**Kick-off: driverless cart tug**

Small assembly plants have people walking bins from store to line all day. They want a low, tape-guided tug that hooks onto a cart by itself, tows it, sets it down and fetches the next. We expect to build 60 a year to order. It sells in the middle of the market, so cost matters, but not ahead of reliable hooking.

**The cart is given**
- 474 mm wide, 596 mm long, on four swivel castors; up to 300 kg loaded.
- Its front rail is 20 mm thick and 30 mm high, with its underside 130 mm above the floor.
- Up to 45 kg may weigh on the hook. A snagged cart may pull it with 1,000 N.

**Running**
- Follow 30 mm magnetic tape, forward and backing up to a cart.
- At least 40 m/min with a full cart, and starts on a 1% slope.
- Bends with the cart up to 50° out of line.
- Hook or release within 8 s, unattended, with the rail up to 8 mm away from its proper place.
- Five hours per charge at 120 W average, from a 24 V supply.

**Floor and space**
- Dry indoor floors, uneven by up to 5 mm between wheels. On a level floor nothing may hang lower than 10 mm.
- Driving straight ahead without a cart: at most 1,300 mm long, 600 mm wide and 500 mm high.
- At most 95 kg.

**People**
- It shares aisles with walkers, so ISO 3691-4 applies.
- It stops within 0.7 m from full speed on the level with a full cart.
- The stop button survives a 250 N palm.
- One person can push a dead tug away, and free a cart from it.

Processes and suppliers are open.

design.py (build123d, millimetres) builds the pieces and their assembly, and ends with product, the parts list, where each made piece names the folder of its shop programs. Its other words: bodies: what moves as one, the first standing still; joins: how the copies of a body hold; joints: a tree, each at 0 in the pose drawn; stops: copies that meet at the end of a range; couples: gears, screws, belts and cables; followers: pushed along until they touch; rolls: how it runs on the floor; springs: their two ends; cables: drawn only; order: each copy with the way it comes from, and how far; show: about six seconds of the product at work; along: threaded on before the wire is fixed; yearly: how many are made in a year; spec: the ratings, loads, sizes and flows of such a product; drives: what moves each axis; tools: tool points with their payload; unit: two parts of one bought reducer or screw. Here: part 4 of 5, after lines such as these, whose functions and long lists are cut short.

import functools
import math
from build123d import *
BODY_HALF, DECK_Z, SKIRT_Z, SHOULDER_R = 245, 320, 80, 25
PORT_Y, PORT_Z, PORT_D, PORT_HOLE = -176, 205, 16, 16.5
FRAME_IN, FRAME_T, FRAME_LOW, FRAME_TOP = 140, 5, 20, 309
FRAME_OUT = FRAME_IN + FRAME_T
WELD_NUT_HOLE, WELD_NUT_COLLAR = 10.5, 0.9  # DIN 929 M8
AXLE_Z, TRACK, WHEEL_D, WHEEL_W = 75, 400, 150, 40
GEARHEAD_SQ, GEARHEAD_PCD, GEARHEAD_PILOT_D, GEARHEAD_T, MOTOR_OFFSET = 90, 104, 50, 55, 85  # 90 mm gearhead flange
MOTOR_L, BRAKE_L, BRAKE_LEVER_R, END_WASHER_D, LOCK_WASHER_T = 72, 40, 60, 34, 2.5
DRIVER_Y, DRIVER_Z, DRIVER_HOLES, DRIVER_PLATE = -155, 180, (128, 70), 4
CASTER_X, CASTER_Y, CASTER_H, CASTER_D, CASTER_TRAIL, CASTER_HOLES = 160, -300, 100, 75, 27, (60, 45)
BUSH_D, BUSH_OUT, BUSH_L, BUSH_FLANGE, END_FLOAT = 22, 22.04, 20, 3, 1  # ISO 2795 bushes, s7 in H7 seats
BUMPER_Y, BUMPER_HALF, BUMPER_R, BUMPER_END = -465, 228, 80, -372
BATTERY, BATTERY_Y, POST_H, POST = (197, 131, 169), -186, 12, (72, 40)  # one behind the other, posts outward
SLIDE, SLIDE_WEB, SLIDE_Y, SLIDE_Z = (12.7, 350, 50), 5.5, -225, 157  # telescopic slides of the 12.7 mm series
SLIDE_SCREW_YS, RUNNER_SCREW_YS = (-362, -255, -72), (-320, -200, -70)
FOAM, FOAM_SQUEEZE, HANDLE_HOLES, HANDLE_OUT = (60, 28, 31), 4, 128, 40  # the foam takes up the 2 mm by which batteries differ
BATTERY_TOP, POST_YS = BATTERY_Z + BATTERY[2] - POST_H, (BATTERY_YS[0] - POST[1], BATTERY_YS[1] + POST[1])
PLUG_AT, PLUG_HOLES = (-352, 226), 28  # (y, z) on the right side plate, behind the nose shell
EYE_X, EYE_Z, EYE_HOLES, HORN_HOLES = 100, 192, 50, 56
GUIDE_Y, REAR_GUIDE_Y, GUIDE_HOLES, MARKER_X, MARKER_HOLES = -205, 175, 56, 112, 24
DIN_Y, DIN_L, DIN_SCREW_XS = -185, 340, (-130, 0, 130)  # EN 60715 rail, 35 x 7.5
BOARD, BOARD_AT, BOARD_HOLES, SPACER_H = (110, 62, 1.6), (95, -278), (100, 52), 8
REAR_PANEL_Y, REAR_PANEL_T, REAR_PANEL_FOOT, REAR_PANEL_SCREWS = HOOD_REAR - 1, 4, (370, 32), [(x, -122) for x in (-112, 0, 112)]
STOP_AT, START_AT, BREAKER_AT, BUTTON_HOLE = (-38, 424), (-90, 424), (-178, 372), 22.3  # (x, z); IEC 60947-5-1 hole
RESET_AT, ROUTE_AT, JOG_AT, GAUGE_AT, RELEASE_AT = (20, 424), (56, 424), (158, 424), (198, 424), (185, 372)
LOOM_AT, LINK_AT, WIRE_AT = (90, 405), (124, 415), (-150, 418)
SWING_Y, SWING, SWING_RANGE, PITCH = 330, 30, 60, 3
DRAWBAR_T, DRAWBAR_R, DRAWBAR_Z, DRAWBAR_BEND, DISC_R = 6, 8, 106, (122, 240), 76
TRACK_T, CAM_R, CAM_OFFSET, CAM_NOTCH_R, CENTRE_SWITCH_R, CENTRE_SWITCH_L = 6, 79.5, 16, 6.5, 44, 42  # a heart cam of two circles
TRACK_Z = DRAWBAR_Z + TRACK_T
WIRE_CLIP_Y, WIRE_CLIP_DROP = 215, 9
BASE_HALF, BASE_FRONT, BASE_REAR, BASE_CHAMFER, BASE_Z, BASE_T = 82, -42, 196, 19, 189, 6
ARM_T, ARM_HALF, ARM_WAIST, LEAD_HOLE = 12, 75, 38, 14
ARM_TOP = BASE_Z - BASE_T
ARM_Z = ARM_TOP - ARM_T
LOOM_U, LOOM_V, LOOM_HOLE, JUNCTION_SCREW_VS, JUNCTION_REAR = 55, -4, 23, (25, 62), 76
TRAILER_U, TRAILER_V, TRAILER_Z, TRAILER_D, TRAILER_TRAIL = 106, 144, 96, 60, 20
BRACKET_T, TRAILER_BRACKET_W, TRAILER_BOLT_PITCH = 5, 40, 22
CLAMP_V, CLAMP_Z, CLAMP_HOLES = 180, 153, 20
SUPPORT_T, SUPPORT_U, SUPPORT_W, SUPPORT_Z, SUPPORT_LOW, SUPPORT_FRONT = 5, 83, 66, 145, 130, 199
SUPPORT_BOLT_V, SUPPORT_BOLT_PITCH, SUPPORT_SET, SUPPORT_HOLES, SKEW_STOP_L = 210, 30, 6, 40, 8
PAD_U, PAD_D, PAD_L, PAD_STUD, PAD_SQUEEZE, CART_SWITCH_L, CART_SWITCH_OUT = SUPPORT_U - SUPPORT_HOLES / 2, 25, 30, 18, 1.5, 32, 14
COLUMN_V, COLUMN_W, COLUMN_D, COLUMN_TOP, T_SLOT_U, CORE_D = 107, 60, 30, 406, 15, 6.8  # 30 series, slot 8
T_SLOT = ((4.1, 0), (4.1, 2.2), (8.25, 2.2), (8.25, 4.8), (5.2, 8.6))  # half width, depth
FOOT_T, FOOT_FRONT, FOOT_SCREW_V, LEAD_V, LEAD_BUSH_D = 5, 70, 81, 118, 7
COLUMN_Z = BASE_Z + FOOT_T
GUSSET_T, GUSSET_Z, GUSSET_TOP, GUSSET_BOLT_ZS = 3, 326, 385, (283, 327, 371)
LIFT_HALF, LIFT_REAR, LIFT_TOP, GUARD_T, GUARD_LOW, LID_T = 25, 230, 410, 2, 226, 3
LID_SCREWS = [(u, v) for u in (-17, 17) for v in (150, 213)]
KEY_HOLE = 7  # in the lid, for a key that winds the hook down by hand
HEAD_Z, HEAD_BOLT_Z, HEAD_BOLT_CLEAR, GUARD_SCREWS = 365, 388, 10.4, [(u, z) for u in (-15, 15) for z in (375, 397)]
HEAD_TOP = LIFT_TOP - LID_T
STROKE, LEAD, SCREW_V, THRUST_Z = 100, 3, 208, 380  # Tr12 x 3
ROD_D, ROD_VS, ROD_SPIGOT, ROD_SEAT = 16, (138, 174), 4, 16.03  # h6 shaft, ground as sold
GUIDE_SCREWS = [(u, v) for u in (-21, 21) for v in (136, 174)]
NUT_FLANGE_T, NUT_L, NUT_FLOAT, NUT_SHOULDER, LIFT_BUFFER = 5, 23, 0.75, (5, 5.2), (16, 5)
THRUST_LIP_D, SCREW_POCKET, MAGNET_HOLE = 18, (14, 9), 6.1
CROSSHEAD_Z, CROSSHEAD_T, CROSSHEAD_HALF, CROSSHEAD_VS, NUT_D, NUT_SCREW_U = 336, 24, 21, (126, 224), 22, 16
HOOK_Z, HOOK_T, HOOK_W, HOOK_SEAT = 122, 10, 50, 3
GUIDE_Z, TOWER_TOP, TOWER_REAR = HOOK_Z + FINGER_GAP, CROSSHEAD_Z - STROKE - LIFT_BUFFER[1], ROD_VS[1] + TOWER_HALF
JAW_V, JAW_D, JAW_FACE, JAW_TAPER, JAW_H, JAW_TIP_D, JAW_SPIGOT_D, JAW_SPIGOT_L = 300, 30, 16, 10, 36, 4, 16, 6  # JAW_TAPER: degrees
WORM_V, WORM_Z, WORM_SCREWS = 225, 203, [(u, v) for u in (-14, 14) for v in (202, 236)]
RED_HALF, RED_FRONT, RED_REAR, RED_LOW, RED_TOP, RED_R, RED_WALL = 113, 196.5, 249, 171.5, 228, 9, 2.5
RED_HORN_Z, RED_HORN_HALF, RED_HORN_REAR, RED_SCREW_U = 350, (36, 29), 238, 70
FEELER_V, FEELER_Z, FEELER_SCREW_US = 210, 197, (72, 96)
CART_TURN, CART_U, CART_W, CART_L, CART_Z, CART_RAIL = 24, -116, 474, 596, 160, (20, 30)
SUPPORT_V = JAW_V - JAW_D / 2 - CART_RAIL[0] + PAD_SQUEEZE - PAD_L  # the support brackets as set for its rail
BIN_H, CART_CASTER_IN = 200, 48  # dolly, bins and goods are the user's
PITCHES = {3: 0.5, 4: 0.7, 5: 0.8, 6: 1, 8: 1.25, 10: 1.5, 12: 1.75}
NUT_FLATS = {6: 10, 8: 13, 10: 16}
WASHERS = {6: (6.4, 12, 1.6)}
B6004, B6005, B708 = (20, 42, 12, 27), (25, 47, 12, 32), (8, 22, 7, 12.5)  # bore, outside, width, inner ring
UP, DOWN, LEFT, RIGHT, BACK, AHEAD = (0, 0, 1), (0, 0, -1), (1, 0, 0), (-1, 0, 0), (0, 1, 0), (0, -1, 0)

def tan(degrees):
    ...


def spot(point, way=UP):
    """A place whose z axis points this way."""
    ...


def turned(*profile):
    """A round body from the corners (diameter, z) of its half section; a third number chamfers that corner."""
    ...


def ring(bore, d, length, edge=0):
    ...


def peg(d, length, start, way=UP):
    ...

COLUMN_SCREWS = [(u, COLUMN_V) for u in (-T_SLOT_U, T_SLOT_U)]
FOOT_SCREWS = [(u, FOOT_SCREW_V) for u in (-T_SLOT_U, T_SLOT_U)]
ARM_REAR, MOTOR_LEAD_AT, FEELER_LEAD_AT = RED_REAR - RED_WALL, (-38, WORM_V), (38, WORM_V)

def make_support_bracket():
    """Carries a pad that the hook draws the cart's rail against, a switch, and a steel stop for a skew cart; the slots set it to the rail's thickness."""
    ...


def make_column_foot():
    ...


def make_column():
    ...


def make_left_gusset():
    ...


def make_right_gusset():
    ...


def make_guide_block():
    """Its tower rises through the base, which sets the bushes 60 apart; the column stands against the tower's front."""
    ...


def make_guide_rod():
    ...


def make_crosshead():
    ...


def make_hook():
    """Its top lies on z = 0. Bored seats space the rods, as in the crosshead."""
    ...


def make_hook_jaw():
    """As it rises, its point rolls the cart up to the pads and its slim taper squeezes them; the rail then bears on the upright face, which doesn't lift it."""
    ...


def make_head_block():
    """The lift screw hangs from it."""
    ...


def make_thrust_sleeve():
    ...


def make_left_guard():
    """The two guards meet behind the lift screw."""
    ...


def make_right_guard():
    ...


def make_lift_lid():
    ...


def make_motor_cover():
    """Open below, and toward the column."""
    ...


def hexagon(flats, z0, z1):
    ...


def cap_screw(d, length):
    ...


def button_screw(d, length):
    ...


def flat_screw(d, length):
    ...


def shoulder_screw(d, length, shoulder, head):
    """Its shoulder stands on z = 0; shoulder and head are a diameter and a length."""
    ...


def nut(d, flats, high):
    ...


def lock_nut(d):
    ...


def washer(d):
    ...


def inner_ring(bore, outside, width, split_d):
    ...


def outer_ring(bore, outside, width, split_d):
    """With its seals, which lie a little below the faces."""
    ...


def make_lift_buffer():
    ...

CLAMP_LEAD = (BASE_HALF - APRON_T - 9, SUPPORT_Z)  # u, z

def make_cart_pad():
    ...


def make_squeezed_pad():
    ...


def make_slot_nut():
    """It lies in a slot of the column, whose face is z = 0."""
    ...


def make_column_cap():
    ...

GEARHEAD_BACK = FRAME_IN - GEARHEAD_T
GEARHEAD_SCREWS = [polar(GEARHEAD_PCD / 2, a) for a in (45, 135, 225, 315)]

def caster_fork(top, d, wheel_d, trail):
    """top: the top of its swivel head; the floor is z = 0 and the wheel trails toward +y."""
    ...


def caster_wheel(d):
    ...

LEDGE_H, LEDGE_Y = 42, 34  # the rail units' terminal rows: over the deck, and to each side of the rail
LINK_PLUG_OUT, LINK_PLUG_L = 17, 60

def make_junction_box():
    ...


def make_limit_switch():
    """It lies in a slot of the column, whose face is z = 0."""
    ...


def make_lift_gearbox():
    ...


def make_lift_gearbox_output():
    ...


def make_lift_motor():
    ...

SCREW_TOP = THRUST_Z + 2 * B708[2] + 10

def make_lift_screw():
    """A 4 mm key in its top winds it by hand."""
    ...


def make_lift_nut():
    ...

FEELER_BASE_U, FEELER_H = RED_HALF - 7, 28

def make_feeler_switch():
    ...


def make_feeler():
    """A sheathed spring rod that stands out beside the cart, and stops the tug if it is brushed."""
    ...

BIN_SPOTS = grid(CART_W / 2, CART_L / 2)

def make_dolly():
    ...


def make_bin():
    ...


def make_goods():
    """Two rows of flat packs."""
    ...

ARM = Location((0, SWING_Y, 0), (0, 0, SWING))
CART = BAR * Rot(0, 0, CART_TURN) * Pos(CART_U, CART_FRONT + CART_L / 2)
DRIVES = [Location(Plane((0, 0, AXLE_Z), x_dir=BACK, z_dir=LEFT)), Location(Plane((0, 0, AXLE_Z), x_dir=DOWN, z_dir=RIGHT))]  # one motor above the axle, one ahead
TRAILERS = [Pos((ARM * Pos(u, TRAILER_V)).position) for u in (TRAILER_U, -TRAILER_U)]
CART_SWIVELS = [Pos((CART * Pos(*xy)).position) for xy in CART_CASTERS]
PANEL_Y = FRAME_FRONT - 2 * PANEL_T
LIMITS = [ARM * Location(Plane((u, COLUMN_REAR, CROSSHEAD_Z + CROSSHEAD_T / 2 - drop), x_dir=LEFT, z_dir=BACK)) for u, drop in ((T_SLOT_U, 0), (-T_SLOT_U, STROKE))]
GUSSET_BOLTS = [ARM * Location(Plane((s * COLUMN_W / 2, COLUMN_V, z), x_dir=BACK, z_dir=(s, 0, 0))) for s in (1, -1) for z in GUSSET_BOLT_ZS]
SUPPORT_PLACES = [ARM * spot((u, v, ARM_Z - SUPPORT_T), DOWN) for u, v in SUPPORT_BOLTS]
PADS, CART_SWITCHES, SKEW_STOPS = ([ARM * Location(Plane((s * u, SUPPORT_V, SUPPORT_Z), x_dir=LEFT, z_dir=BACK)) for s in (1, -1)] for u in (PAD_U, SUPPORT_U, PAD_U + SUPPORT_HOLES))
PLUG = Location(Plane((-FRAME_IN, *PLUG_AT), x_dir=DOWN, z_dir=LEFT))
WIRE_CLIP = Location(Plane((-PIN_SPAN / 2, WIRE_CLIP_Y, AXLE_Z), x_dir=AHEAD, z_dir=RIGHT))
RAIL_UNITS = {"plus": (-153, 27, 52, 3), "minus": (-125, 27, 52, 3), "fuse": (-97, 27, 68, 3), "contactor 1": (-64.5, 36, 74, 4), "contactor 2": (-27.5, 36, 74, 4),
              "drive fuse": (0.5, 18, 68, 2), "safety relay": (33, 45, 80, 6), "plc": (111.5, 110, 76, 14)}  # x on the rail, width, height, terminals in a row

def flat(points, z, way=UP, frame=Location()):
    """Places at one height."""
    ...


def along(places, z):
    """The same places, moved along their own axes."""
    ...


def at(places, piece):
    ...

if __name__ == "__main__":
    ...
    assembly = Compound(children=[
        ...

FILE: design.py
        *at([c * spot((0, TRAILER_TRAIL, TRAILER_D / 2), LEFT) for c in TRAILERS], caster_wheel(TRAILER_D)),  # Hook caster wheel
        *at([c * Location((0, 0, TRAILER_Z + BRACKET_T), (0, 0, SWING + 30)) for c in TRAILERS], lock_nut(10)),  # Hook caster nut
        ARM * Pos(LOOM_U, LOOM_V, ARM_Z) * make_junction_box(),  # Junction box-1
        *at(flat([(LOOM_U, v) for v in JUNCTION_SCREW_VS], ARM_Z - 26, DOWN, ARM), cap_screw(4, 35)),  # Junction screw
        ARM * Pos(0, 0, BASE_Z) * make_column_foot(),  # Column foot-1
        *at(flat(FOOT_SCREWS, COLUMN_Z, frame=ARM), cap_screw(6, 20)),  # Foot screw
        ARM * Pos(0, COLUMN_V, COLUMN_Z) * make_column(),  # Column-1
        *at(flat(COLUMN_SCREWS, ARM_Z, DOWN, ARM), cap_screw(8, 35)),  # Column screw
        ARM * Pos(0, COLUMN_V, COLUMN_TOP) * make_column_cap(),  # Column cap-1
        *at(LIMITS, make_limit_switch()),  # Limit switch
        *at(along(LIMITS, 6 - T_SLOT[-1][1]), turned((0, -6), (3, -6, 0.35), (3, 0), (0, 0)) - hexagon(1.5, -2, 0)),  # Limit switch screw
        ARM * make_left_gusset(),  # Left gusset-1
        ARM * make_right_gusset(),  # Right gusset-1
        *at(GUSSET_BOLTS, make_slot_nut()),  # Slot nut
        *at(along(GUSSET_BOLTS, GUSSET_T), washer(6)),  # Gusset washer
        *at(along(GUSSET_BOLTS, GUSSET_T + WASHERS[6][2]), cap_screw(6, 12)),  # Gusset bolt
        ARM * make_guide_block(),  # Guide block-1
        *at(flat(GUIDE_SCREWS, BASE_Z + GUSSET_T, frame=ARM), cap_screw(6, 35)),  # Guide screw
        *at([ARM * Pos(0, v, z) for z in (GUIDE_Z + 4, TOWER_TOP - BUSH_L) for v in ROD_VS], ring(16.04, BUSH_OUT, BUSH_L, 0.3)),  # Rod bush
        *at([ARM * Pos(0, v, GUIDE_Z + 0.5) for v in ROD_VS], turned((ROD_D, 0), (BUSH_D, 0), (BUSH_D, 3), (17, 3))),  # Rod wiper
        *at([ARM * Pos(u, 0) for u in (SUPPORT_U, -SUPPORT_U)], make_support_bracket()),  # Support bracket
        *at(SUPPORT_PLACES, washer(6)),  # Support washer
        *at(along(SUPPORT_PLACES, WASHERS[6][2]), cap_screw(6, 16)),  # Support screw
        PADS[0] * make_squeezed_pad(),  # Left cart pad-1
        PADS[1] * make_cart_pad(),  # Right cart pad-1
        *at(SKEW_STOPS, ring(8.4, 15, SKEW_STOP_L)),  # Skew stop
        *at(along(SKEW_STOPS, SKEW_STOP_L), cap_screw(8, 25)),  # Skew stop screw
        *at([p * spot((0, 0, -SUPPORT_T), DOWN) for p in (*PADS, *SKEW_STOPS)], lock_nut(8)),  # Pad nut
        # Hook lift
        *at([ARM * Pos(0, v, HOOK_Z - HOOK_SEAT) for v in ROD_VS], make_guide_rod()),  # Guide rod
        ARM * Pos(0, 0, HOOK_Z) * make_hook(),  # Hook-1
        ARM * Pos(0, JAW_V, HOOK_Z) * make_hook_jaw(),  # Hook jaw-1
        *at(flat([(0, v) for v in ROD_VS], HOOK_Z - HOOK_T, DOWN, ARM), flat_screw(8, 25)),  # Hook screw
        ARM * Pos(0, 0, CROSSHEAD_Z) * make_crosshead(),  # Crosshead-1
        *at(flat([(0, v) for v in ROD_VS], CROSSHEAD_Z + CROSSHEAD_T - SCREW_POCKET[1], frame=ARM), cap_screw(8, 25)),  # Crosshead screw
        *at([ARM * spot((u, CROSSHEAD_VS[0], CROSSHEAD_Z + CROSSHEAD_T / 2), BACK) for u in (T_SLOT_U, -T_SLOT_U)], peg(6, 3, (0, 0, 0))),  # Magnet
        ARM * Pos(0, SCREW_V, CROSSHEAD_Z) * make_lift_nut(),  # Lift nut-1
        *at(flat([(u, SCREW_V) for u in (-NUT_SCREW_U, NUT_SCREW_U)], CROSSHEAD_Z, DOWN, ARM), shoulder_screw(4, 8, NUT_SHOULDER, (9, 3))),  # Lift nut screw
        ARM * Pos(0, SCREW_V) * make_lift_screw(),  # Lift screw-1
        *at([ARM * spot((0, sum(ROD_VS) / 2, z), way) for z, way in ((TOWER_TOP, DOWN), (HEAD_Z, UP))], make_lift_buffer()),  # Lift buffer
        ARM * make_lift_gearbox(),  # Lift gearbox-1
        ARM * Pos(0, SCREW_V) * make_lift_gearbox_output(),  # Lift gearbox output-1
        ARM * spot((-20, WORM_V, WORM_Z), RIGHT) * make_lift_motor(),  # Lift motor-1
        *at(flat(WORM_SCREWS, ARM_Z, DOWN, ARM), cap_screw(4, 20)),  # Lift gearbox screw
        ARM * make_head_block(),  # Head block-1
        *at([ARM * spot((u, COLUMN_V - COLUMN_D / 2 + T_SLOT[-1][1], HEAD_BOLT_Z), AHEAD) for u in (-T_SLOT_U, T_SLOT_U)], cap_screw(6, 35)),  # Head bolt
        *at([ARM * Pos(0, SCREW_V, THRUST_Z + k * B708[2]) for k in (0, 1)], inner_ring(*B708)),  # Thrust bearing inner
        *at([ARM * Pos(0, SCREW_V, THRUST_Z + k * B708[2]) for k in (0, 1)], outer_ring(*B708)),  # Thrust bearing outer
        *at([ARM * Pos(0, SCREW_V, THRUST_Z + 2 * B708[2] + z) for z in (0, 4)], nut(8, NUT_FLATS[8], 4)),  # Thrust nut

        ARM * Pos(0, SCREW_V, THRUST_Z + 2 * B708[2]) * make_thrust_sleeve(),  # Thrust sleeve-1
        ARM * make_left_guard(),  # Left guard-1
        ARM * make_right_guard(),  # Right guard-1
        *at([ARM * spot((u, LIFT_REAR, z), BACK) for u, z in GUARD_SCREWS], button_screw(4, 8)),  # Guard screw
        ARM * Pos(0, 0, HEAD_TOP) * make_lift_lid(),  # Lift lid-1
        *at(flat(LID_SCREWS, LIFT_TOP, frame=ARM), flat_screw(4, 10)),  # Lid screw
        ARM * Pos(0, SCREW_V, HEAD_TOP) * turned((0, 0), (KEY_HOLE + 0.1, 0, 0.3), (KEY_HOLE + 0.1, LID_T), (0, LID_T)),  # Lid plug-1
        ARM * make_feeler_switch(),  # Feeler switch-1
        ARM * Pos(FEELER_BASE_U, FEELER_V, FEELER_Z) * make_feeler(),  # Feeler-1
        *at(flat([(u, FEELER_V + 14) for u in FEELER_SCREW_US], ARM_TOP + FEELER_H, frame=ARM), cap_screw(4, 35)),  # Feeler screw
        ARM * make_motor_cover(),  # Motor cover-1
        *at([ARM * spot((u, RED_REAR, ARM_Z + ARM_T / 2), BACK) for u in (-RED_SCREW_U, RED_SCREW_U)], button_screw(4, 10)),  # Motor cover screw
        # The user's cart
        CART * make_dolly(),  # Dolly-1
        *at(CART_SWIVELS, caster_fork(CASTER_H - 3, 50, CASTER_D, CASTER_TRAIL)),  # Dolly fork
        *at([c * spot((0, CASTER_TRAIL, CASTER_D / 2), LEFT) for c in CART_SWIVELS], caster_wheel(CASTER_D)),  # Dolly wheel
        *at([CART * Pos(x, y, CART_Z + k * BIN_H) for k in (0, 1) for x, y in BIN_SPOTS], make_bin()),  # Bin
        *at([CART * Pos(x, y, CART_Z + k * BIN_H + 4) for k in (0, 1) for x, y in BIN_SPOTS], make_goods()),  # Goods
    ])


# ======== Wiring

def rounded(vector):
    return [round(v, 3) for v in vector]


def lead(d, finish, *corners, body="frame", frame=Location()):
    """A cable that runs straight from corner to corner, and round each with a radius of four diameters."""
    points = [(frame * Pos(*corner)).position for corner in corners]
    ways = [(b - a).normalized() for a, b in zip(points, points[1:])]
    runs = [0, *(4 * d * tan(a.get_angle(b) / 2) for a, b in zip(ways, ways[1:])), 0]
    room = [(b - a).length / max(r + s, 1) for a, b, r, s in zip(points, points[1:], runs, runs[1:])]
    through = [(points[0], ways[0])]
    for k in range(1, len(ways)):
        run = runs[k] * min(1, room[k - 1], room[k])
        through += [(points[k] - ways[k - 1] * run, ways[k - 1]), (points[k] + ways[k] * run, ways[k])]
    through.append((points[-1], ways[-1]))
    kept = [now for now, then in zip(through, through[1:]) if (then[0] - now[0]).length > 0.5] + through[-1:]
    return {"d": d, "finish": finish, "through": [[body, rounded(p), rounded(w)] for p, w in kept]}


def hanging(d, finish, first_way, last_way, *points):
    """A cable in the open, in a smooth curve through (body, point)."""
    spots = [Vector(p) for _, p in points]
    ways = [Vector(first_way), *((b - a).normalized() + (c - b).normalized() for a, b, c in zip(spots, spots[1:], spots[2:])), Vector(last_way)]
    return {"d": d, "finish": finish, "through": [[body, rounded(p), rounded(w.normalized())] for (body, _), p, w in zip(points, spots, ways)]}


TERMINAL_Z, OVER_Z = DECK_Z + LEDGE_H - 8, DECK_Z + 90


def terminal(name, way, side, out):
    """The corners at which a wire leaves a rail unit: its terminal, in front (side -1) or behind (1), and this far out."""
    x, width, _, ways = RAIL_UNITS[name]
    x, y = x + (way - (ways + 1) / 2) * width / ways, DIN_Y + side * (LEDGE_Y + 8)
    return [(x, y, TERMINAL_Z), (x, y + side * out, TERMINAL_Z)]


def lifted(name, way, side, out, z):
    """The same, and from there up or down to z."""
    start, corner = terminal(name, way, side, out)
    return [start, corner, (*corner[:2], z)]


def jumper(d, finish, side, out, a, b, low=False):
    """From one rail unit to another; a low one passes under the other wires."""
    ends = [lifted(*end, side, out, DECK_Z + 12) if low else terminal(*end, side, out) for end in (a, b)]
    return lead(d, finish, *ends[0], *ends[1][::-1])


def riser(side, x, y, z):
    """Up through the deck's left (1) or right (-1) slot, to z."""
    return [(side * x, y, FRAME_TOP - 25), (side * x, y, z)]


def driver_socket(side, y, z):
    x = side * (FRAME_OUT + 22)
    return [(x, DRIVER_Y + y, DRIVER_Z + 46), (x, DRIVER_Y + y, z)]


def board_socket(x, y, z):
    return [(BOARD_AT[0] + x, BOARD_AT[1] + y, DECK_Z + SPACER_H + BOARD[2]), (BOARD_AT[0] + x, BOARD_AT[1] + y, z)]


def behind_panel(xz, depth, to_y, dx=0, dz=0):
    return [(xz[0] + dx, REAR_PANEL_Y - depth, xz[1] + dz), (xz[0] + dx, to_y, xz[1] + dz)]


def behind_junction(z, v):
    return [(LOOM_U + 12, v, z), (LOOM_U + 12, JUNCTION_REAR, z)]


def beside_junction(v, z):
    return [(LOOM_U - 31, v, z), (LOOM_U - 15, v, z)]


def cart_switch_lead(side):
    """From the switch, round the apron's end and through its clamp."""
    u, z = side * CLAMP_LEAD[0], CLAMP_LEAD[1]
    tail = SUPPORT_V + CART_SWITCH_OUT - CART_SWITCH_L
    return [(side * SUPPORT_U, tail, z), (side * SUPPORT_U, tail - 6, z), (u, BASE_REAR + 5, z), (u, CLAMP_V - 25, z)]


def on_plug(along_it, pole, z, out=0):
    """A lead of the battery connector, from one of its ends up or down to z."""
    start = (PLUG * Pos(along_it, 6 * pole, 10 + out)).position
    return [tuple(start), (start.X, start.Y, z)]


def on_brake(k, *corners):
    return [tuple((DRIVES[k] * Pos(0, MOTOR_OFFSET + r, GEARHEAD_BACK - MOTOR_L + z)).position) for r, z in corners]


def to_front(xz, depth, to_y, name, way, out, z):
    """A multi-core cable from a control on the rear panel, over the rail units, to a terminal in front."""
    return lead(4, SIGNAL, *behind_panel(xz, depth, to_y), *lifted(name, way, -1, out, z)[::-1])


def arm_lead(d, *corners):
    return lead(d, SIGNAL, *corners, body="arm", frame=ARM)


PLUS, MINUS, SIGNAL, SHEATH = "red plastic", "blue plastic", "grey plastic", "black rubber"
POST_Z, MOTOR_SOCKET_X = BATTERY_TOP + POST_H / 2, GEARHEAD_BACK - 34
BRAKE_LEAD, BRAKE_PULL = ((46, -14), (74, -14)), ((BRAKE_LEVER_R, -BRAKE_L), (BRAKE_LEVER_R, -BRAKE_L - 30))

# The plugs on the relay board, from its middle
BOARD_PLUGS = {"supply": (-34, 22), "signals": (5, 22), "hook motor": (-23, -23), "left brake": (16, -23), "right brake": (34, -23)}

# Rails
#   Battery rail, 24 V, 40 A: two 12 V 33 Ah blocks in series, a 50 A fuse on the plus post, keyed plug, 40 A breaker, plus and minus blocks; 6 mm2.
#   Charge rail, 24 V, 7 A: from the charge socket through a 10 A fuse to the plus block, so the breaker stays on for charging; 2.5 mm2.
#   Control rail, 24 V, 1.3 A: from the plus block through a 2 A fuse to the PLC, which passes it on to the safety relay, the controls and the sensors; 1 mm2.
#   Drive rail, 24 V, 16 A rated and 24 A peak: from the plus block through both contactors in series (6 mm2), then a 20 A fuse to each wheel driver (4 mm2).
#   Brake rail, 24 V, 3.9 A peak: from the plus block through a 5 A fuse and two safety contacts in series to the relay board; 1 mm2.
#     It has no path to the drive rail, so motors that run on as generators can't hold the brakes off.
# Loads and inputs
#   Wheel motors, 7.8 A rated and 12 A peak, with their Hall sensors: a driver each (20 A peak, with a brake chopper), by the motor cables. The PLC sets their speeds through the link cable.
#   Wheel brakes, 0.4 A each: relay board, by the brake cables. They close as soon as the safety relay opens. The release knob frees both by Bowden cables, so that the tug can be pushed.
#   Hook motor, 2.4 A rated: the relay board's bridge, which limits it to 3.1 A, by the loom; its shunt tells the PLC when the hook grips, or is blocked and must go back.
#   Limit switches and cart switches: PLC inputs, by the junction box and the loom. The hook rises only when both cart switches see the rail. Centre switch: PLC input, by the thin wire.
#   Guide sensors and marker sensor: PLC inputs, a cable each. The tug backs up on the rear guide sensor at 6 m/min, with its horn (PLC output) sounding.
#   Start button (run and pause), route switch, hook switch and the charge socket's interlock, which bars driving: PLC inputs. Battery gauge: control rail.
#   Stop button, bumper edge, both obstacle sensors, feeler and the release handle's contact: safety relay, which drops both contactors and the brake rail.
#     The obstacle sensors' near zone, 0.7 m, stops the tug; their far zone slows it first. The reset button only resets the relay, and starts nothing.
CABLES = [
    # Battery rail
    lead(5, SHEATH, (POST[0], POST_YS[0] + 8, POST_Z), (POST[0], POST_YS[0] + 30, POST_Z), (POST[0], BATTERY_Y - 40, POST_Z + 5), (POST[0], BATTERY_Y + 40, POST_Z + 5),
         (POST[0], POST_YS[1] - 30, POST_Z), (POST[0], POST_YS[1] - 8, POST_Z)),
    lead(5, PLUS, (40 - POST[0], POST_YS[0] - 12, POST_Z), (40 - POST[0], PLUG_AT[0] - 6, POST_Z), *on_plug(-56, 1, POST_Z + 4)[::-1]),
    lead(5, MINUS, (-POST[0] - 8, POST_YS[1], POST_Z), (10 - FRAME_IN, POST_YS[1], POST_Z), *on_plug(-56, -1, POST_Z + 4)[::-1]),
    lead(5, PLUS, *on_plug(24, 1, 186, -3), (-133, -316, 186), (-183, -312, 205), (-183, -226, 235), (-183, -226, BREAKER_AT[1] + 5), behind_panel(BREAKER_AT, 40, 0, -5, 5)[0]),
    lead(5, PLUS, *behind_panel(BREAKER_AT, 40, -249, dx=5, dz=-4), *terminal("plus", 3, -1, 22)[::-1]),
    lead(5, MINUS, *on_plug(24, -1, 186, 3), (-127, -304, 186), (-176, -300, 215), (-183, -238, 245), (-183, -238, 394), *lifted("minus", 2, -1, 30, 394)[::-1]),
    # Charge rail
    lead(3.5, PLUS, (20 - BODY_HALF, -135, PORT_Z), (-208, -135, PORT_Z), (-208, -135, 225), (-190, -178, 255), *riser(-1, 197, -188, 390), *lifted("fuse", 1, 1, 16, 390)[::-1]),
    jumper(3, PLUS, -1, 14, ("fuse", 1), ("plus", 2), True),
    lead(2.5, SIGNAL, (20 - BODY_HALF, -131, PORT_Z + 5), (-214, -131, PORT_Z + 5), (-214, -131, 235), (-200, -205, 262), *riser(-1, 197, -215, 418), *lifted("plc", 2, -1, 12, 418)[::-1]),
    lead(3.5, MINUS, (20 - BODY_HALF, -127, PORT_Z), (-208, -127, PORT_Z), (-208, -127, 225), (-190, -170, 255), *riser(-1, 197, -182, 398), *lifted("minus", 1, 1, 16, 398)[::-1]),
    # Drive rail
    jumper(5, PLUS, 1, 28, ("plus", 3), ("contactor 1", 1)), jumper(5, PLUS, -1, 22, ("contactor 1", 1), ("contactor 2", 1)),
    jumper(4, PLUS, 1, 28, ("contactor 2", 1), ("drive fuse", 2)), jumper(4, PLUS, 1, 16, ("contactor 2", 2), ("drive fuse", 1)),
    lead(4, PLUS, *driver_socket(1, -44, 250), *riser(1, 182, -207, OVER_Z), (40, -207, OVER_Z), *lifted("drive fuse", 2, -1, 17, OVER_Z - 6)[::-1]),
    lead(4, MINUS, *driver_socket(1, -36, 250), (189, -203, 268), (189, -203, OVER_Z + 26), (-116, -178, OVER_Z + 26), *lifted("minus", 3, -1, 20, OVER_Z + 16)[::-1]),
    lead(4, PLUS, *driver_socket(-1, -44, 250), *riser(-1, 190, -199, OVER_Z - 6), (-40, -205, OVER_Z - 6), *lifted("drive fuse", 1, -1, 17, OVER_Z - 12)[::-1]),
    lead(4, MINUS, *driver_socket(-1, -36, 250), *riser(-1, 190, -191, OVER_Z - 24), *lifted("minus", 1, -1, 17, OVER_Z - 24)[::-1]),
    # Brake rail
    jumper(2.5, PLUS, -1, 20, ("plus", 1), ("fuse", 3), True), jumper(2.5, PLUS, 1, 22, ("fuse", 3), ("safety relay", 1), True),
    lead(2.5, PLUS, *board_socket(BOARD_PLUGS["supply"][0] - 2.5, BOARD_PLUGS["supply"][1], TERMINAL_Z - 4), (14, -256, TERMINAL_Z - 4), *terminal("safety relay", 1, -1, 14)[::-1]),
    lead(2.5, MINUS, *board_socket(BOARD_PLUGS["supply"][0] + 2.5, BOARD_PLUGS["supply"][1], OVER_Z + 21), (-60, -190, OVER_Z + 21), *lifted("minus", 3, 1, 13, OVER_Z + 21)[::-1]),
    # Motors and brakes
    lead(8, SHEATH, (MOTOR_SOCKET_X, 0, AXLE_Z + MOTOR_OFFSET + 52), (MOTOR_SOCKET_X, 0, 260), (FRAME_OUT + 22, 0, 260), *driver_socket(1, 40, 260)[::-1]),
    lead(8, SHEATH, (-MOTOR_SOCKET_X, -MOTOR_OFFSET - 52, AXLE_Z), (-MOTOR_SOCKET_X, -178, AXLE_Z), (-115, -178, 100), (-222, -178, 100), (-222, -160, 262), *driver_socket(-1, 40, 262)[::-1]),
    lead(4, SHEATH, *on_brake(0, *BRAKE_LEAD), (0, 0, 275), (60, 15, 275), (197, 15, 275), (197, -182, 284), (197, -182, 338), (172, -200, 344), (172, -266, 360), *board_socket(*BOARD_PLUGS["left brake"], 368)[::-1]),
    lead(4, SHEATH, *on_brake(1, *BRAKE_LEAD), (110, -168, 109), (197, -168, 109), (197, -190, 200), (197, -190, 356), (172, -200, 368), (174, -270, 368), *board_socket(*BOARD_PLUGS["right brake"], 358)[::-1]),
    # Bowden cables from the release handle
    lead(4, SHEATH, *behind_panel(RELEASE_AT, 40, -183, dx=-3, dz=-3), (182, -183, 272), (182, -16, 244), (-60, -16, 250), *on_brake(0, *BRAKE_PULL)[::-1]),
    lead(4, SHEATH, *behind_panel(RELEASE_AT, 40, -178, dx=4, dz=3), (189, -178, 190), (189, -159, 100), (110, -159, 100), *on_brake(1, *BRAKE_PULL)[::-1]),
    # Control rail and stop circuit
    jumper(2.5, PLUS, 1, 11, ("plus", 2), ("fuse", 2), True), jumper(2.5, PLUS, -1, 11, ("fuse", 2), ("plc", 1), True), jumper(2.5, MINUS, 1, 17, ("minus", 2), ("plc", 1), True),
    jumper(3, SIGNAL, 1, 26, ("safety relay", 6), ("plc", 4)), jumper(2.5, SIGNAL, 1, 12, ("safety relay", 2), ("contactor 2", 4), True),
    lead(2.5, SIGNAL, *lifted("safety relay", 3, 1, 12, 378), *lifted("contactor 1", 4, 1, 12, 378)[::-1]),
    to_front(STOP_AT, 42, -200, "safety relay", 2, 18, 412), to_front(RESET_AT, 36, -200, "safety relay", 3, 26, 424),
    lead(4, SHEATH, (-BUMPER_HALF - 7, BUMPER_END, 47), (-BUMPER_HALF - 7, -354, 47), (-228, -354, 135), (-215, -300, 145), *riser(-1, 190, -243, 402), (-120, -266, 402), *lifted("safety relay", 4, -1, 39, 402)[::-1]),
    lead(4, SIGNAL, (-EYE_X, PANEL_Y, EYE_Z), (-EYE_X, -390, EYE_Z), (-114, -322, 225), (-197, -316, 235), *riser(-1, 197, -232, 411), (-120, -272, 411), *lifted("safety relay", 5, -1, 45, 411)[::-1]),
    lead(4, SIGNAL, (EYE_X, PANEL_Y, EYE_Z), (EYE_X, -390, EYE_Z), (122, -320, EYE_Z), (197, -320, EYE_Z), *riser(1, 197, -236, 392), (150, -278, 392), *lifted("safety relay", 6, -1, 51, 392)[::-1]),
    lead(3, SIGNAL, *behind_panel(RELEASE_AT, 40, -160, dx=-4, dz=5), (165, -160, 404), (145, -120, 390), *lifted("safety relay", 5, 1, 14, 390)[::-1]),
    lead(4, SIGNAL, *board_socket(*BOARD_PLUGS["signals"], TERMINAL_Z), *terminal("plc", 6, -1, 18)[:1]),
    # Controls
    to_front(START_AT, 36, -165, "plc", 3, 12, 440), to_front(ROUTE_AT, 36, -195, "plc", 7, 14, 420), to_front(JOG_AT, 36, -195, "plc", 13, 14, 424), to_front(GAUGE_AT, 36, -160, "plc", 14, 14, 424),
    # Floor sensors and horn
    lead(5, SIGNAL, (60, GUIDE_Y + 15, 38), (60, -168, 38), (80, -176, 100), (197, -176, 100), (197, -206, 200), (197, -206, 442), (178, -150, 442), (178, -126, 404), *lifted("plc", 14, 1, 22, 380)[::-1]),
    lead(5, SIGNAL, (-72, REAR_GUIDE_Y - 15, 38), (-72, 110, 38), (-72, 95, 100), (-72, 28, 100), (-72, 28, 250), (-183, 20, 250), (-183, -183, 284), (-183, -183, 325), (-170, -183, 442), (60, -170, 442), (80, -215, 442), *lifted("plc", 5, -1, 21, 434)[::-1]),
    lead(4, SIGNAL, (MARKER_X, GUIDE_Y + 15, 38), (MARKER_X, -172, 38), (MARKER_X, -190, 100), (197, -190, 100), (197, -214, 200), (197, -214, 402), (175, -250, 402), *lifted("plc", 12, -1, 24, 402)[::-1]),
    lead(4, SIGNAL, (0, PANEL_Y, EYE_Z), (0, -385, EYE_Z), (85, -380, 205), (116, -305, 205), (184, -305, 205), *riser(1, 184, -242, 380), *lifted("plc", 10, -1, 34, 380)[::-1]),
    # Link from the PLC to the drivers
    lead(6, SIGNAL, *behind_panel(LINK_AT, 9, -252), *terminal("plc", 11, -1, 25)[::-1]),
    hanging(8, SHEATH, BACK, AHEAD, *(("frame", p) for p in ((LINK_AT[0], REAR_PANEL_Y - 9, LINK_AT[1]), (LINK_AT[0], REAR_PANEL_Y + 18, LINK_AT[1]), (135, -32, 425), (163, 2, 415), (196, 30, 385),
                                                             (238, 48, 330), (258, 24, 286), (263, -20, 245), (263, -72, 212), (BODY_HALF + LINK_PLUG_OUT, PORT_Y + LINK_PLUG_L, PORT_Z)))),
    lead(4, SIGNAL, (BODY_HALF - 20, PORT_Y - 3, PORT_Z), (207, PORT_Y - 3, PORT_Z), (207, PORT_Y - 3, 250), *driver_socket(1, 0, 250)[::-1]),
    lead(4, SIGNAL, (BODY_HALF - 20, PORT_Y + 3, PORT_Z), (207, PORT_Y + 3, PORT_Z), (207, PORT_Y + 3, 268), (207, -30, 268), (-FRAME_OUT - 22, -30, 275), *driver_socket(-1, 0, 275)[::-1]),
    # Centre switch
    lead(3, SIGNAL, *behind_panel(WIRE_AT, 9, -134), (-110, -134, 404), *lifted("plc", 2, 1, 12, 404)[::-1]),
    hanging(3, SHEATH, BACK, UP, *(("frame", p) for p in ((WIRE_AT[0], REAR_PANEL_Y - 9, WIRE_AT[1]), (WIRE_AT[0], REAR_PANEL_Y + 16, WIRE_AT[1]), (-163, -48, 430), (-164, -7, 420), (-160, 45, 385),
                                                          (-165, 104, 325), (-164, 128, 255), (-125, 150, 150), (-76, 166, 86))),
            *(("drawbar", p) for p in (*((WIRE_CLIP * Pos(x, -WIRE_CLIP_DROP, 3.2)).position for x in (22, 8, -8, -22)), (-32, 300, 50), (-4, 350, 40), (0, SWING_Y + CENTRE_SWITCH_R, TRACK_Z - CENTRE_SWITCH_L)))),
    # The loom to the hook unit, and its leads at both ends
    lead(6, SIGNAL, *behind_panel(LOOM_AT, 9, -252, dx=4), *terminal("plc", 8, -1, 25)[::-1]),
    lead(5, SHEATH, *behind_panel(LOOM_AT, 9, -235, dx=-4, dz=-2), *board_socket(*BOARD_PLUGS["hook motor"], 378)[::-1]),
    lead(3, SIGNAL, *behind_panel(LOOM_AT, 9, -128, dx=-3, dz=5), *lifted("safety relay", 4, 1, 18, LOOM_AT[1] + 5)[::-1]),
    hanging(18, "#8e8e88 plastic", BACK, (-0.35, 0.2, -0.9), *(("frame", p) for p in ((LOOM_AT[0], REAR_PANEL_Y - 9, LOOM_AT[1]), (LOOM_AT[0], REAR_PANEL_Y + 22, LOOM_AT[1]), (95, -22, 408), (126, 36, 392), (170, 80, 346), (194, 150, 282))),
            ("arm", (ARM * Pos(LOOM_U, LOOM_V, ARM_Z + 24)).position)),
    arm_lead(4, (*MOTOR_LEAD_AT, WORM_Z - 19), (*MOTOR_LEAD_AT, 156), (-38, 108, 156), *beside_junction(72, 156)),
    arm_lead(3, (62, FEELER_LEAD_AT[1], FEELER_Z), (*FEELER_LEAD_AT, FEELER_Z), (*FEELER_LEAD_AT, 164), (38, 160, 164), *behind_junction(164, 115)),
    arm_lead(3, *cart_switch_lead(1), *behind_junction(150, 115)),
    arm_lead(3, *cart_switch_lead(-1), (-40, 135, 148), (-36, 104, 148), *beside_junction(68, 148)),
    arm_lead(3, (T_SLOT_U, LEAD_V, CROSSHEAD_Z), (T_SLOT_U, LEAD_V, 158), (32, 106, 158), (26, 62, 165), beside_junction(56, 165)[1]),
    arm_lead(3, (-T_SLOT_U, LEAD_V, CROSSHEAD_Z - STROKE), (-T_SLOT_U, LEAD_V, 152), (22, 96, 151), (20, 58, 151), beside_junction(52, 151)[1]),
]

# ======== The product

def n(name, *numbers):
    """Copies of a piece by number; n("Pin", range(1, 4)) takes a run of them."""
    return [f"{name}-{k}" for number in numbers for k in (number if isinstance(number, range) else [number])]


def upto(name, count):
    return n(name, range(1, count + 1))


def point(place):
    return [round(v, 3) for v in place.position]


def way(frame, vector):
    return [round(v, 5) for v in (frame * Pos(*vector)).position - frame.position]


def made(material, finish, *names, **more):
    return {name: {"folder": name.lower().replace(" ", "_"), "material": material, "finish": finish, **more} for name in names}


def standard(size, *names, finish="zinc steel"):
    return {name: {"bought": size, "finish": finish} for name in names}


def unit(name, bought, material, finish, grams, *threads, **more):
    return {name: {"bought": bought, "material": material, "finish": finish, "grams": grams, **({"threads": list(threads)} if threads else {}), **more}}


def thread(d, start, end, male=False, pitch=None):
    return {"male": male, "d": d, "pitch": pitch or PITCHES[d], "from": list(start), "to": list(end)}


def barrel(d, pitch, length=12):
    return thread(d, (0, 0, 0), (0, 0, -length), True, pitch)


def bore_thread(d, pitch, length):
    return thread(d, (0, 0, 0), (0, 0, length), False, pitch)


def case_threads(pitch):
    return [thread(4, (s * pitch / 2, 0, 0), (s * pitch / 2, 0, -10)) for s in (-1, 1)]


STEEL, STRONG_STEEL = "mild steel S235", "structural steel S355"
FORMING_GRADE = "S355MC to EN 10149-2"
ALUMINIUM, SHEET_ALUMINIUM, STAINLESS, FREE_CUTTING = "aluminium 6061-T6", "aluminium 5052-H32", "stainless steel 304", "free-cutting steel 11SMnPb30"
WHITE, WHITE_PAINT, BLACK_PAINT, ZINC, BLACK = "#ece9dc plastic", "#ece9dc paint", "black paint", "zinc steel", "black plastic"
GEARMOTOR = "brushless geared motor 24 V 150 W 3000 rpm, 30:1, hollow shaft, with Hall sensors and spring-applied brake"
LIFT_GEARMOTOR = "DC worm-geared motor 24 V 40 W 3000 rpm, 10:1"
LEAD_SCREW = "lead screw Tr12x3 with flanged bronze nut, ends machined"
CASTER, HOOK_CASTER = "swivel castor 75 mm, urethane, 60 kg, plate 60 x 45", "swivel castor 60 mm, urethane, 70 kg, stem M10"
THRUST_BEARING, DOLLY = "angular contact ball bearing 708, 8 x 22 x 7", "the user's dolly with four swivel castors"
STOP, FEELER = "emergency stop button 22 mm, two NC contacts, 24 V 3 A", "spring-rod limit switch 24 V 3 A"
BATTERY_PLUG, BUFFER = "keyed battery connector pair 50 A", "rubber buffer ring 20 x 15, bonded on a steel core for M8"
CART_PAD, FOLLOWER = "rubber buffer 25 x 30, 60 Shore A, stud M8 x 18", "cam follower 16 x 11, sealed, stud M6"
TRAY_SLIDE, RELEASE = "telescopic slide 350 x 50 x 12.7, full extension, locks in and out, 60 kg a pair", "twist-lock pull handle 22 mm for two Bowden cables, with NC contact 24 V 3 A"

PIECES = {
    **made("ABS", WHITE, "Nose shell", "Tail shell", "Side cover", "Hood"),
    **made(STEEL, BLACK_PAINT, "Side plate", "Tow plate", "Rocker plate", "Nose bar", "Top frame", "Cover rail", "Bumper plate", "Bumper rail", "Sensor panel", "Column foot"),
    **made(STEEL, ZINC, "End washer", "Rocker beam", "Battery tray", "Battery strap", "Hood bracket", "Pin washer", "Caster bracket"),
    **made(STRONG_STEEL, ZINC, "Base top", "Base apron", "Hook", "Hook jaw"),
    **made(STRONG_STEEL, ZINC, "Drawbar", threads=[thread(8, (0, CENTRE_SWITCH_R, DRAWBAR_Z - DRAWBAR_T), (0, CENTRE_SWITCH_R, DRAWBAR_Z), pitch=1)]),
    **made(STEEL, ZINC, "Support bracket", threads=[thread(8, (0, SUPPORT_V - SUPPORT_T, SUPPORT_Z), (0, SUPPORT_V, SUPPORT_Z), pitch=1)]),
    **made(ALUMINIUM, "aluminium", "Axle housing", "Wheel hub", "Rocker hub", "Tow bracket", "Swing housing", "Guide block", "Crosshead", "Head block", "Arm plate", "Spring arm", "Detent lever", "Swing spacer"),
    **made(SHEET_ALUMINIUM, "aluminium", "Nameplate", "Floor sensor bracket", "Left guard", "Right guard"),
    **made(SHEET_ALUMINIUM, WHITE_PAINT, "Deck", "Rear panel"),
    **made("aluminium 6063-T6", "aluminium", "Column"),
    **made(FREE_CUTTING, "blackened steel", "Axle sleeve", "Wheel spacer", "Swing sleeve", "Thrust sleeve"),
    **made(FREE_CUTTING, ZINC, "Swing cap"),
    **made("steel C45", "blackened steel", "Axle", "Pivot pin", "Swing pin", "Lever post"),
    **made("hardened shaft steel", "chrome", "Guide rod"),
    **made("spring steel", "blackened steel", "Detent spring", "Pitch spring"),
    **made("wear steel 450 HB", "blackened steel", "Detent track"),
    **made(STAINLESS, "stainless steel", "Left gusset", "Right gusset", "Lift lid"),
    **made("TPU", "#c8641e plastic", "Tread"),
    **made("acetal (POM)", BLACK, "Swing collar", "Spring seat"),
    **made("PA12", "#9c1f18 paint", "Motor cover"),
    **made("FR4", "green plastic", "Relay board"),

    **standard("ISO4762 M3x6", "Board screw"),
    **standard("ISO4762 M3x25", "Battery socket screw"),
    **standard("ISO4762 M4x8", "Driver screw"),
    **standard("ISO4762 M4x10", "Front sensor screw", "Rear panel screw", "Hood bracket screw"),
    **standard("ISO4762 M4x12", "Floor sensor screw"),
    **standard("ISO4762 M4x16", "Rear sensor screw"),
    **standard("ISO4762 M4x20", "Lift gearbox screw"),
    **standard("ISO4762 M4x35", "Junction screw", "Feeler screw"),
    **standard("ISO4762 M5x8", "Sensor panel screw", "Floor bracket screw"),
    **standard("ISO4762 M6x10", "Bumper screw"),
    **standard("ISO4762 M6x12", "Gusset bolt"),
    **standard("ISO4762 M6x16", "Support screw"),
    **standard("ISO4762 M6x20", "Rocker hub screw", "Foot screw", "Bracket bolt"),
    **standard("ISO4762 M6x35", "Head bolt", "Guide screw"),
    **standard("ISO4762 M8x12", "Caster screw"),
    **standard("ISO4762 M8x20", "Axle screw", "Spring arm screw"),
    **standard("ISO4762 M8x25", "Crosshead screw", "Skew stop screw"),
    **standard("ISO4762 M8x30", "Gearhead screw"),
    **standard("ISO4762 M8x35", "Swing cap screw", "Column screw"),
    **standard("ISO4762 M8x40", "Buffer bolt"),
    **standard("ISO4762 M10x20", "Tow screw"),
    **standard("ISO4762 M12x25", "Swing pin screw"),
    **standard("ISO7380 M4x6", "DIN rail screw"),
    **standard("ISO7380 M4x8", "Guard screw", "Wire clip screw", "Runner screw"),
    **standard("ISO7380 M4x10", "Motor cover screw", "Slide screw", "Lead clamp screw"),
    **standard("ISO7380 M5x12", "Handle screw"),
    **standard("ISO10642 M4x10", "Lid screw"),
    **standard("ISO10642 M5x12", "Deck screw"),
    **standard("ISO10642 M6x25", "Swing housing screw"),
    **standard("ISO10642 M8x25", "Hook screw", "Lever post screw"),
    **standard("ISO4026 M3x6", "Limit switch screw"),
    **standard("ISO7040 M6", "Strap nut", "Bracket nut"),
    **standard("ISO7040 M8", "Buffer nut", "Pad nut"),
    **standard("ISO7040 M10", "Hook caster nut"),
    **standard("ISO4035 M8x1", "Switch nut", "Thrust nut"),
    **standard("CLINCH M6", "Tray nut"),
    **standard("ROD M6x175", "Tie rod"),
    **standard("ISO7089 M6", "Gusset washer", "Support washer"),
    **standard("DIN6799 12", "Pin clip", "Lever clip"),
    **standard("ISO2338 5x16", "Dowel", "Target pin"),
    **standard("FOOT 16x5", "Lift buffer", finish="black rubber"),
    **standard("MAGNET 6x3", "Magnet"),
    **standard("BEARING 6004", "Axle bearing inner", "Axle bearing outer"),
    **standard("BEARING 6005", "Swing bearing inner", "Swing bearing outer"),

    **unit("Gearhead", GEARMOTOR, "aluminium", "#b9bcc0 paint", 1600, *[thread(8, (x, y, FRAME_IN), (x, y, FRAME_IN - 20)) for x, y in GEARHEAD_SCREWS]),
    **unit("Gearhead output", GEARMOTOR, "steel", "steel", 600),
    **unit("Wheel motor", GEARMOTOR, "aluminium", "dark grey paint", 1750),
    **unit("Wheel brake", GEARMOTOR, "steel", BLACK_PAINT, 700),
    **unit("Gearhead key", "parallel key DIN 6885 A 6x6x36", "steel", "steel", 10),
    **unit("Wheel key", "parallel key DIN 6885 A 6x6x16", "steel", "steel", 4),
    **unit("Axle lock washer", "wedge-locking washer pair M8", "steel", ZINC, 2),
    **unit("Wheel driver", "four-quadrant brushless driver 24 V, 10 A rated, 20 A peak, with brake chopper and resistor", "aluminium", "#2b3f66 paint", 400),
    **unit("Rocker bush", "flanged sintered bronze bush 16 x 22 x 20", "bronze", "bronze", 29),
    **unit("Tow bush", "flanged sintered bronze bush 16 x 22 x 20", "bronze", "bronze", 29),
    **unit("Rod bush", "sintered bronze bush 16 x 22 x 20", "bronze", "bronze", 24),
    **unit("Lever bush", "sintered bronze bush 16 x 22 x 20", "bronze", "bronze", 24),
    **unit("Roller stud", FOLLOWER, "bearing steel 100Cr6", "steel", 9, thread(6, (0, 0, 0), (0, 0, 16), True)),
    **unit("Detent roller", FOLLOWER, "bearing steel 100Cr6", "steel", 10),
    **unit("Spring post", "anchor post for a tension spring, 8 x 22, stud M6 x 10", "steel", "blackened steel", 11, barrel(6, 1, 10)),
    **unit("Rod wiper", "rod wiper 16 x 22 x 3", "rubber NBR", "black rubber", 1),
    **unit("Caster plate", CASTER, "steel", ZINC, 200),
    **unit("Caster fork", CASTER, "steel", ZINC, 180),
    **unit("Caster wheel", CASTER, "PA6", "#c8641e plastic", 110),
    **unit("Hook caster stem", HOOK_CASTER, "steel", ZINC, 80, thread(10, (0, 0, TRAILER_Z), (0, 0, TRAILER_Z + 20), True)),
    **unit("Hook caster fork", HOOK_CASTER, "steel", "chrome", 120),
    **unit("Hook caster wheel", HOOK_CASTER, "PA6", BLACK, 60),
    **unit("Bumper edge", "rubber safety contact edge 41 x 16, two channels, 24 V", "rubber EPDM", "black rubber", 350),
    **unit("Guide sensor", "magnetic guide sensor for 30 mm tape, 24 V 2 W", "ABS", "#2b3f66 plastic", 250, *case_threads(GUIDE_HOLES)),
    **unit("Marker sensor", "magnetic marker sensor 24 V 0.5 W", "ABS", "#2b3f66 plastic", 50, *case_threads(MARKER_HOLES)),
    **unit("Obstacle sensor", "infrared obstacle sensor 3 m, two zones, two self-testing outputs, 24 V 2 W", "PC", BLACK, 120, *case_threads(EYE_HOLES)),
    **unit("Horn", "melody horn 24 V 2 W", "ABS", BLACK, 70, *case_threads(HORN_HOLES)),
    **unit("Battery", "gel lead-acid battery 12 V 33 Ah, with covered posts", "ABS", "dark grey plastic", 10500),
    **unit("Tray slide", TRAY_SLIDE, "steel", ZINC, 500, *[thread(4, (0, y - SLIDE_Y, 0), (SLIDE_WEB, y - SLIDE_Y, 0)) for y in SLIDE_SCREW_YS]),
    **unit("Tray runner", TRAY_SLIDE, "steel", ZINC, 250, *[thread(4, (SLIDE[0], y - SLIDE_Y, 0), (SLIDE_WEB + 0.5, y - SLIDE_Y, 0)) for y in RUNNER_SCREW_YS]),
    **unit("Tray handle", "bow handle 12 x 128, tapped M5", "aluminium", "aluminium", 58, *[thread(5, (s * HANDLE_HOLES / 2, 0, 0), (s * HANDLE_HOLES / 2, 0, 12)) for s in (-1, 1)]),
    **unit("Battery foam", "self-adhesive foam block 60 x 28 x 31", "foam", "dark grey plastic", 5),
    **unit("Battery fuse", "50 A fuse in a covered holder with a post clip, 58 V DC", "PA6", "red plastic", 50),
    **unit("Battery socket", BATTERY_PLUG, "PC", "red plastic", 35),
    **unit("Battery plug", BATTERY_PLUG, "PC", "red plastic", 35),
    **unit("Deck grommet", "oval cable grommet 76 x 28 for 6 mm plate", "rubber EPDM", "black rubber", 6),
    **unit("Lead bush", "rubber cable bush 3.2 x 7 x 6", "rubber EPDM", "black rubber", 0.1),
    **unit("Lead clamp", "cable clamp for 3 mm, with two M4 inserts", "PA6", BLACK, 8, *[thread(4, (0, s * CLAMP_HOLES / 2, 0), (-8, s * CLAMP_HOLES / 2, 0)) for s in (-1, 1)]),
    **unit("DIN rail", "top-hat rail EN 60715 35 x 7.5", "steel", ZINC, 110),
    **unit("Plus block", "distribution terminal block 80 A, red, with rail clip", "PA6", "red plastic", 70),
    **unit("Minus block", "distribution terminal block 80 A, blue, with rail clip", "PA6", "blue plastic", 70),
    **unit("Fuse block", "three-way fuse holder with fuses of 10, 2 and 5 A, with rail clip", "PA6", "light grey plastic", 90),
    **unit("Drive fuse block", "two-way fuse holder with two 20 A fuses, with rail clip", "PA6", "light grey plastic", 60),
    **unit("Contactor", "DC contactor 40 A, coil 24 V 3 W, with rail clip", "PA6", "light grey plastic", 250),
    **unit("Safety relay", "configurable safety relay, six two-channel inputs, four 6 A contacts, 24 V 3 W, with rail clip", "PA6", "yellow plastic", 280),
    **unit("PLC", "PLC 24 V 8 W, 24 inputs, 10 outputs, analogue in and out, with rail clip", "PC", "dark grey plastic", 450),
    **unit("Board spacer", "hexagon spacer M3 x 8, male and female", "brass", "brass", 2, barrel(3, 0.5, 6), thread(3, (0, 0, SPACER_H), (0, 0, SPACER_H - 6))),
    **unit("Stop button", STOP, "PA6", BLACK, 35, barrel(22, 1)),
    **unit("Stop knob", STOP, "PA6", "#c0281e plastic", 10),
    **unit("Start button", "lit push button 22 mm, 24 V 3 A", "PA6", "green plastic", 25, barrel(22, 1)),
    **unit("Reset button", "lit push button 22 mm, 24 V 3 A", "PA6", "blue plastic", 25, barrel(22, 1)),
    **unit("Route switch", "coded selector switch 22 mm, eight positions, 24 V 3 A", "PA6", BLACK, 30, barrel(22, 1)),
    **unit("Hook switch", "selector switch 22 mm, sprung to the middle, 24 V 3 A", "PA6", BLACK, 30, barrel(22, 1)),
    **unit("Battery gauge", "battery gauge 22 mm, 24 V 0.3 W", "PC", BLACK, 20, barrel(22, 1)),
    **unit("Release handle", RELEASE, "steel", ZINC, 90, barrel(22, 1)),
    **unit("Release knob", RELEASE, "PA6", "yellow plastic", 15),
    **unit("Main breaker", "push-pull circuit breaker and main switch 40 A 32 V DC", "PA6", BLACK, 50, barrel(22, 1)),
    **unit("Button nut", "ring nut M22x1", "PA6", BLACK, 3, bore_thread(22, 1, 5)),
    **unit("Loom gland", "cable gland M25x1.5", "PA6", "grey plastic", 18, barrel(25, 1.5, 9)),
    **unit("Loom gland nut", "lock nut M25x1.5", "PA6", "grey plastic", 4, bore_thread(25, 1.5, 5)),
    **unit("Link gland", "cable gland M16x1.5", "PA6", BLACK, 7, barrel(16, 1.5, 9)),
    **unit("Socket nut", "lock nut M16x1.5", "PA6", BLACK, 2, bore_thread(16, 1.5, 4)),
    **unit("Wire gland", "cable gland M12x1.5", "PA6", BLACK, 4, barrel(12, 1.5, 9)),
    **unit("Wire gland nut", "lock nut M12x1.5", "PA6", BLACK, 1, bore_thread(12, 1.5, 4)),
    **unit("Link socket", "keyed 12-pole panel socket M12x1, 24 V 2 A", "brass", "chrome", 25, barrel(16, 1.5), thread(12, (0, 0, 4), (0, 0, 9), True, 1)),
    **unit("Link plug", "keyed 12-pole angled plug with coupling nut M12x1, 24 V 2 A", "PA6", "#dcdcd4 plastic", 25, thread(12, (0, 0, 4), (0, 0, 9.5), False, 1)),
    **unit("Charge socket", "keyed charge socket 24 V 10 A with interlock contact", "PA6", BLACK, 20, barrel(16, 1.5)),
    **unit("Strap pad", "self-adhesive rubber strip 18 x 2, 180 long", "rubber EPDM", "black rubber", 8),
    **unit("Shell grommet", "grommet 7 x 9.5 for a 3 mm wall, 7.5 high", "silicone", WHITE, 1),
    **unit("End grommet", "grommet 7 x 9.5 for a 3 mm wall, 8 high", "silicone", WHITE, 1),
    **unit("Tail grommet", "grommet 10.5 x 13 for a 3 mm wall, 8.5 high", "silicone", "grey rubber", 1.6),
    **unit("Shell screw", "low-head shoulder screw 6.5 x 7, M5", "steel", WHITE_PAINT, 5, barrel(5, 0.8, 6)),
    **unit("Tail screw", "shoulder screw ISO 7379 10 x 12, M8", "steel", ZINC, 22, barrel(8, 1.25, 13)),
    **unit("Lift nut screw", "low-head shoulder screw 5 x 5.2, M4", "steel", ZINC, 3, barrel(4, 0.7, 8)),
    **unit("Weld nut", "hexagon weld nut DIN 929 M8", "steel", BLACK_PAINT, 6, thread(8, (0, 0, -WELD_NUT_COLLAR), (0, 0, 6.5))),
    **unit("Skew stop", "spacer sleeve 8.4 x 15 x 8", "steel", ZINC, 8),
    **unit("Lid plug", "flush blanking plug 7 x 3", "LDPE", "#b4b4b0 plastic", 0.1),
    **unit("Swing buffer", BUFFER, "rubber NR", "black rubber", 3),
    **unit("Buffer core", BUFFER, "steel", ZINC, 7),
    **unit("Left cart pad", CART_PAD, "rubber NR", "black rubber", 32, barrel(8, 1.25, PAD_STUD)),
    **unit("Right cart pad", CART_PAD, "rubber NR", "black rubber", 32, barrel(8, 1.25, PAD_STUD)),
    **unit("Centre switch", "inductive proximity switch M8x1, flush, range 2 mm, 24 V", "brass", "chrome", 15, barrel(8, 1, CENTRE_SWITCH_L - 2)),
    **unit("Cart switch", "diffuse photoelectric proximity switch M8x1, range set up to 30 mm, 24 V", "brass", "chrome", 12, barrel(8, 1, CART_SWITCH_L - 2)),
    **unit("Wire clip", "cable P-clip for 3 mm", "PA6", BLACK, 0.5),
    **unit("Junction box", "sensor and motor junction box with keyed sockets and loom gland, 24 V 8 A", "PA6", BLACK, 120),
    **unit("Column cap", "end cap for 30 x 60 profile, with ribbed pegs", "PA6", BLACK, 8),
    **unit("Limit switch", "magnetic limit switch for slot 8, 24 V", "PA6", "orange plastic", 5, thread(3, (0, 0, 0), (0, 0, -8))),
    **unit("Slot nut", "slot nut M6 for slot 8", "steel", ZINC, 8, thread(6, (0, 0, -0.6), (0, 0, -7.2))),
    **unit("Lift screw", LEAD_SCREW, "steel", "steel", 140, thread(8, (0, 0, THRUST_Z + 2 * B708[2] - 1), (0, 0, SCREW_TOP), True, 1)),
    **unit("Lift nut", LEAD_SCREW, "bronze", "bronze", 90),
    **unit("Lift gearbox", LIFT_GEARMOTOR, "aluminium", "aluminium", 170, *[thread(4, (u, v, ARM_TOP), (u, v, ARM_TOP + 10)) for u, v in WORM_SCREWS]),
    **unit("Lift gearbox output", LIFT_GEARMOTOR, "bronze", "bronze", 70),
    **unit("Lift motor", LIFT_GEARMOTOR, "steel", ZINC, 400),
    **unit("Thrust bearing inner", THRUST_BEARING, "bearing steel 100Cr6", "steel", 4),
    **unit("Thrust bearing outer", THRUST_BEARING, "bearing steel 100Cr6", "steel", 8),
    **unit("Feeler switch", FEELER, "PA6", BLACK, 70, thread(10, (FEELER_BASE_U, FEELER_V, FEELER_Z), (FEELER_BASE_U - 10, FEELER_V, FEELER_Z))),
    **unit("Feeler", FEELER, "spring steel", "#b8431c plastic", 30, thread(10, (0, 0, 0), (-9, 0, 0), True)),
    **unit("Dolly", DOLLY, "steel", "#1c241c paint", 5000, prop=True),
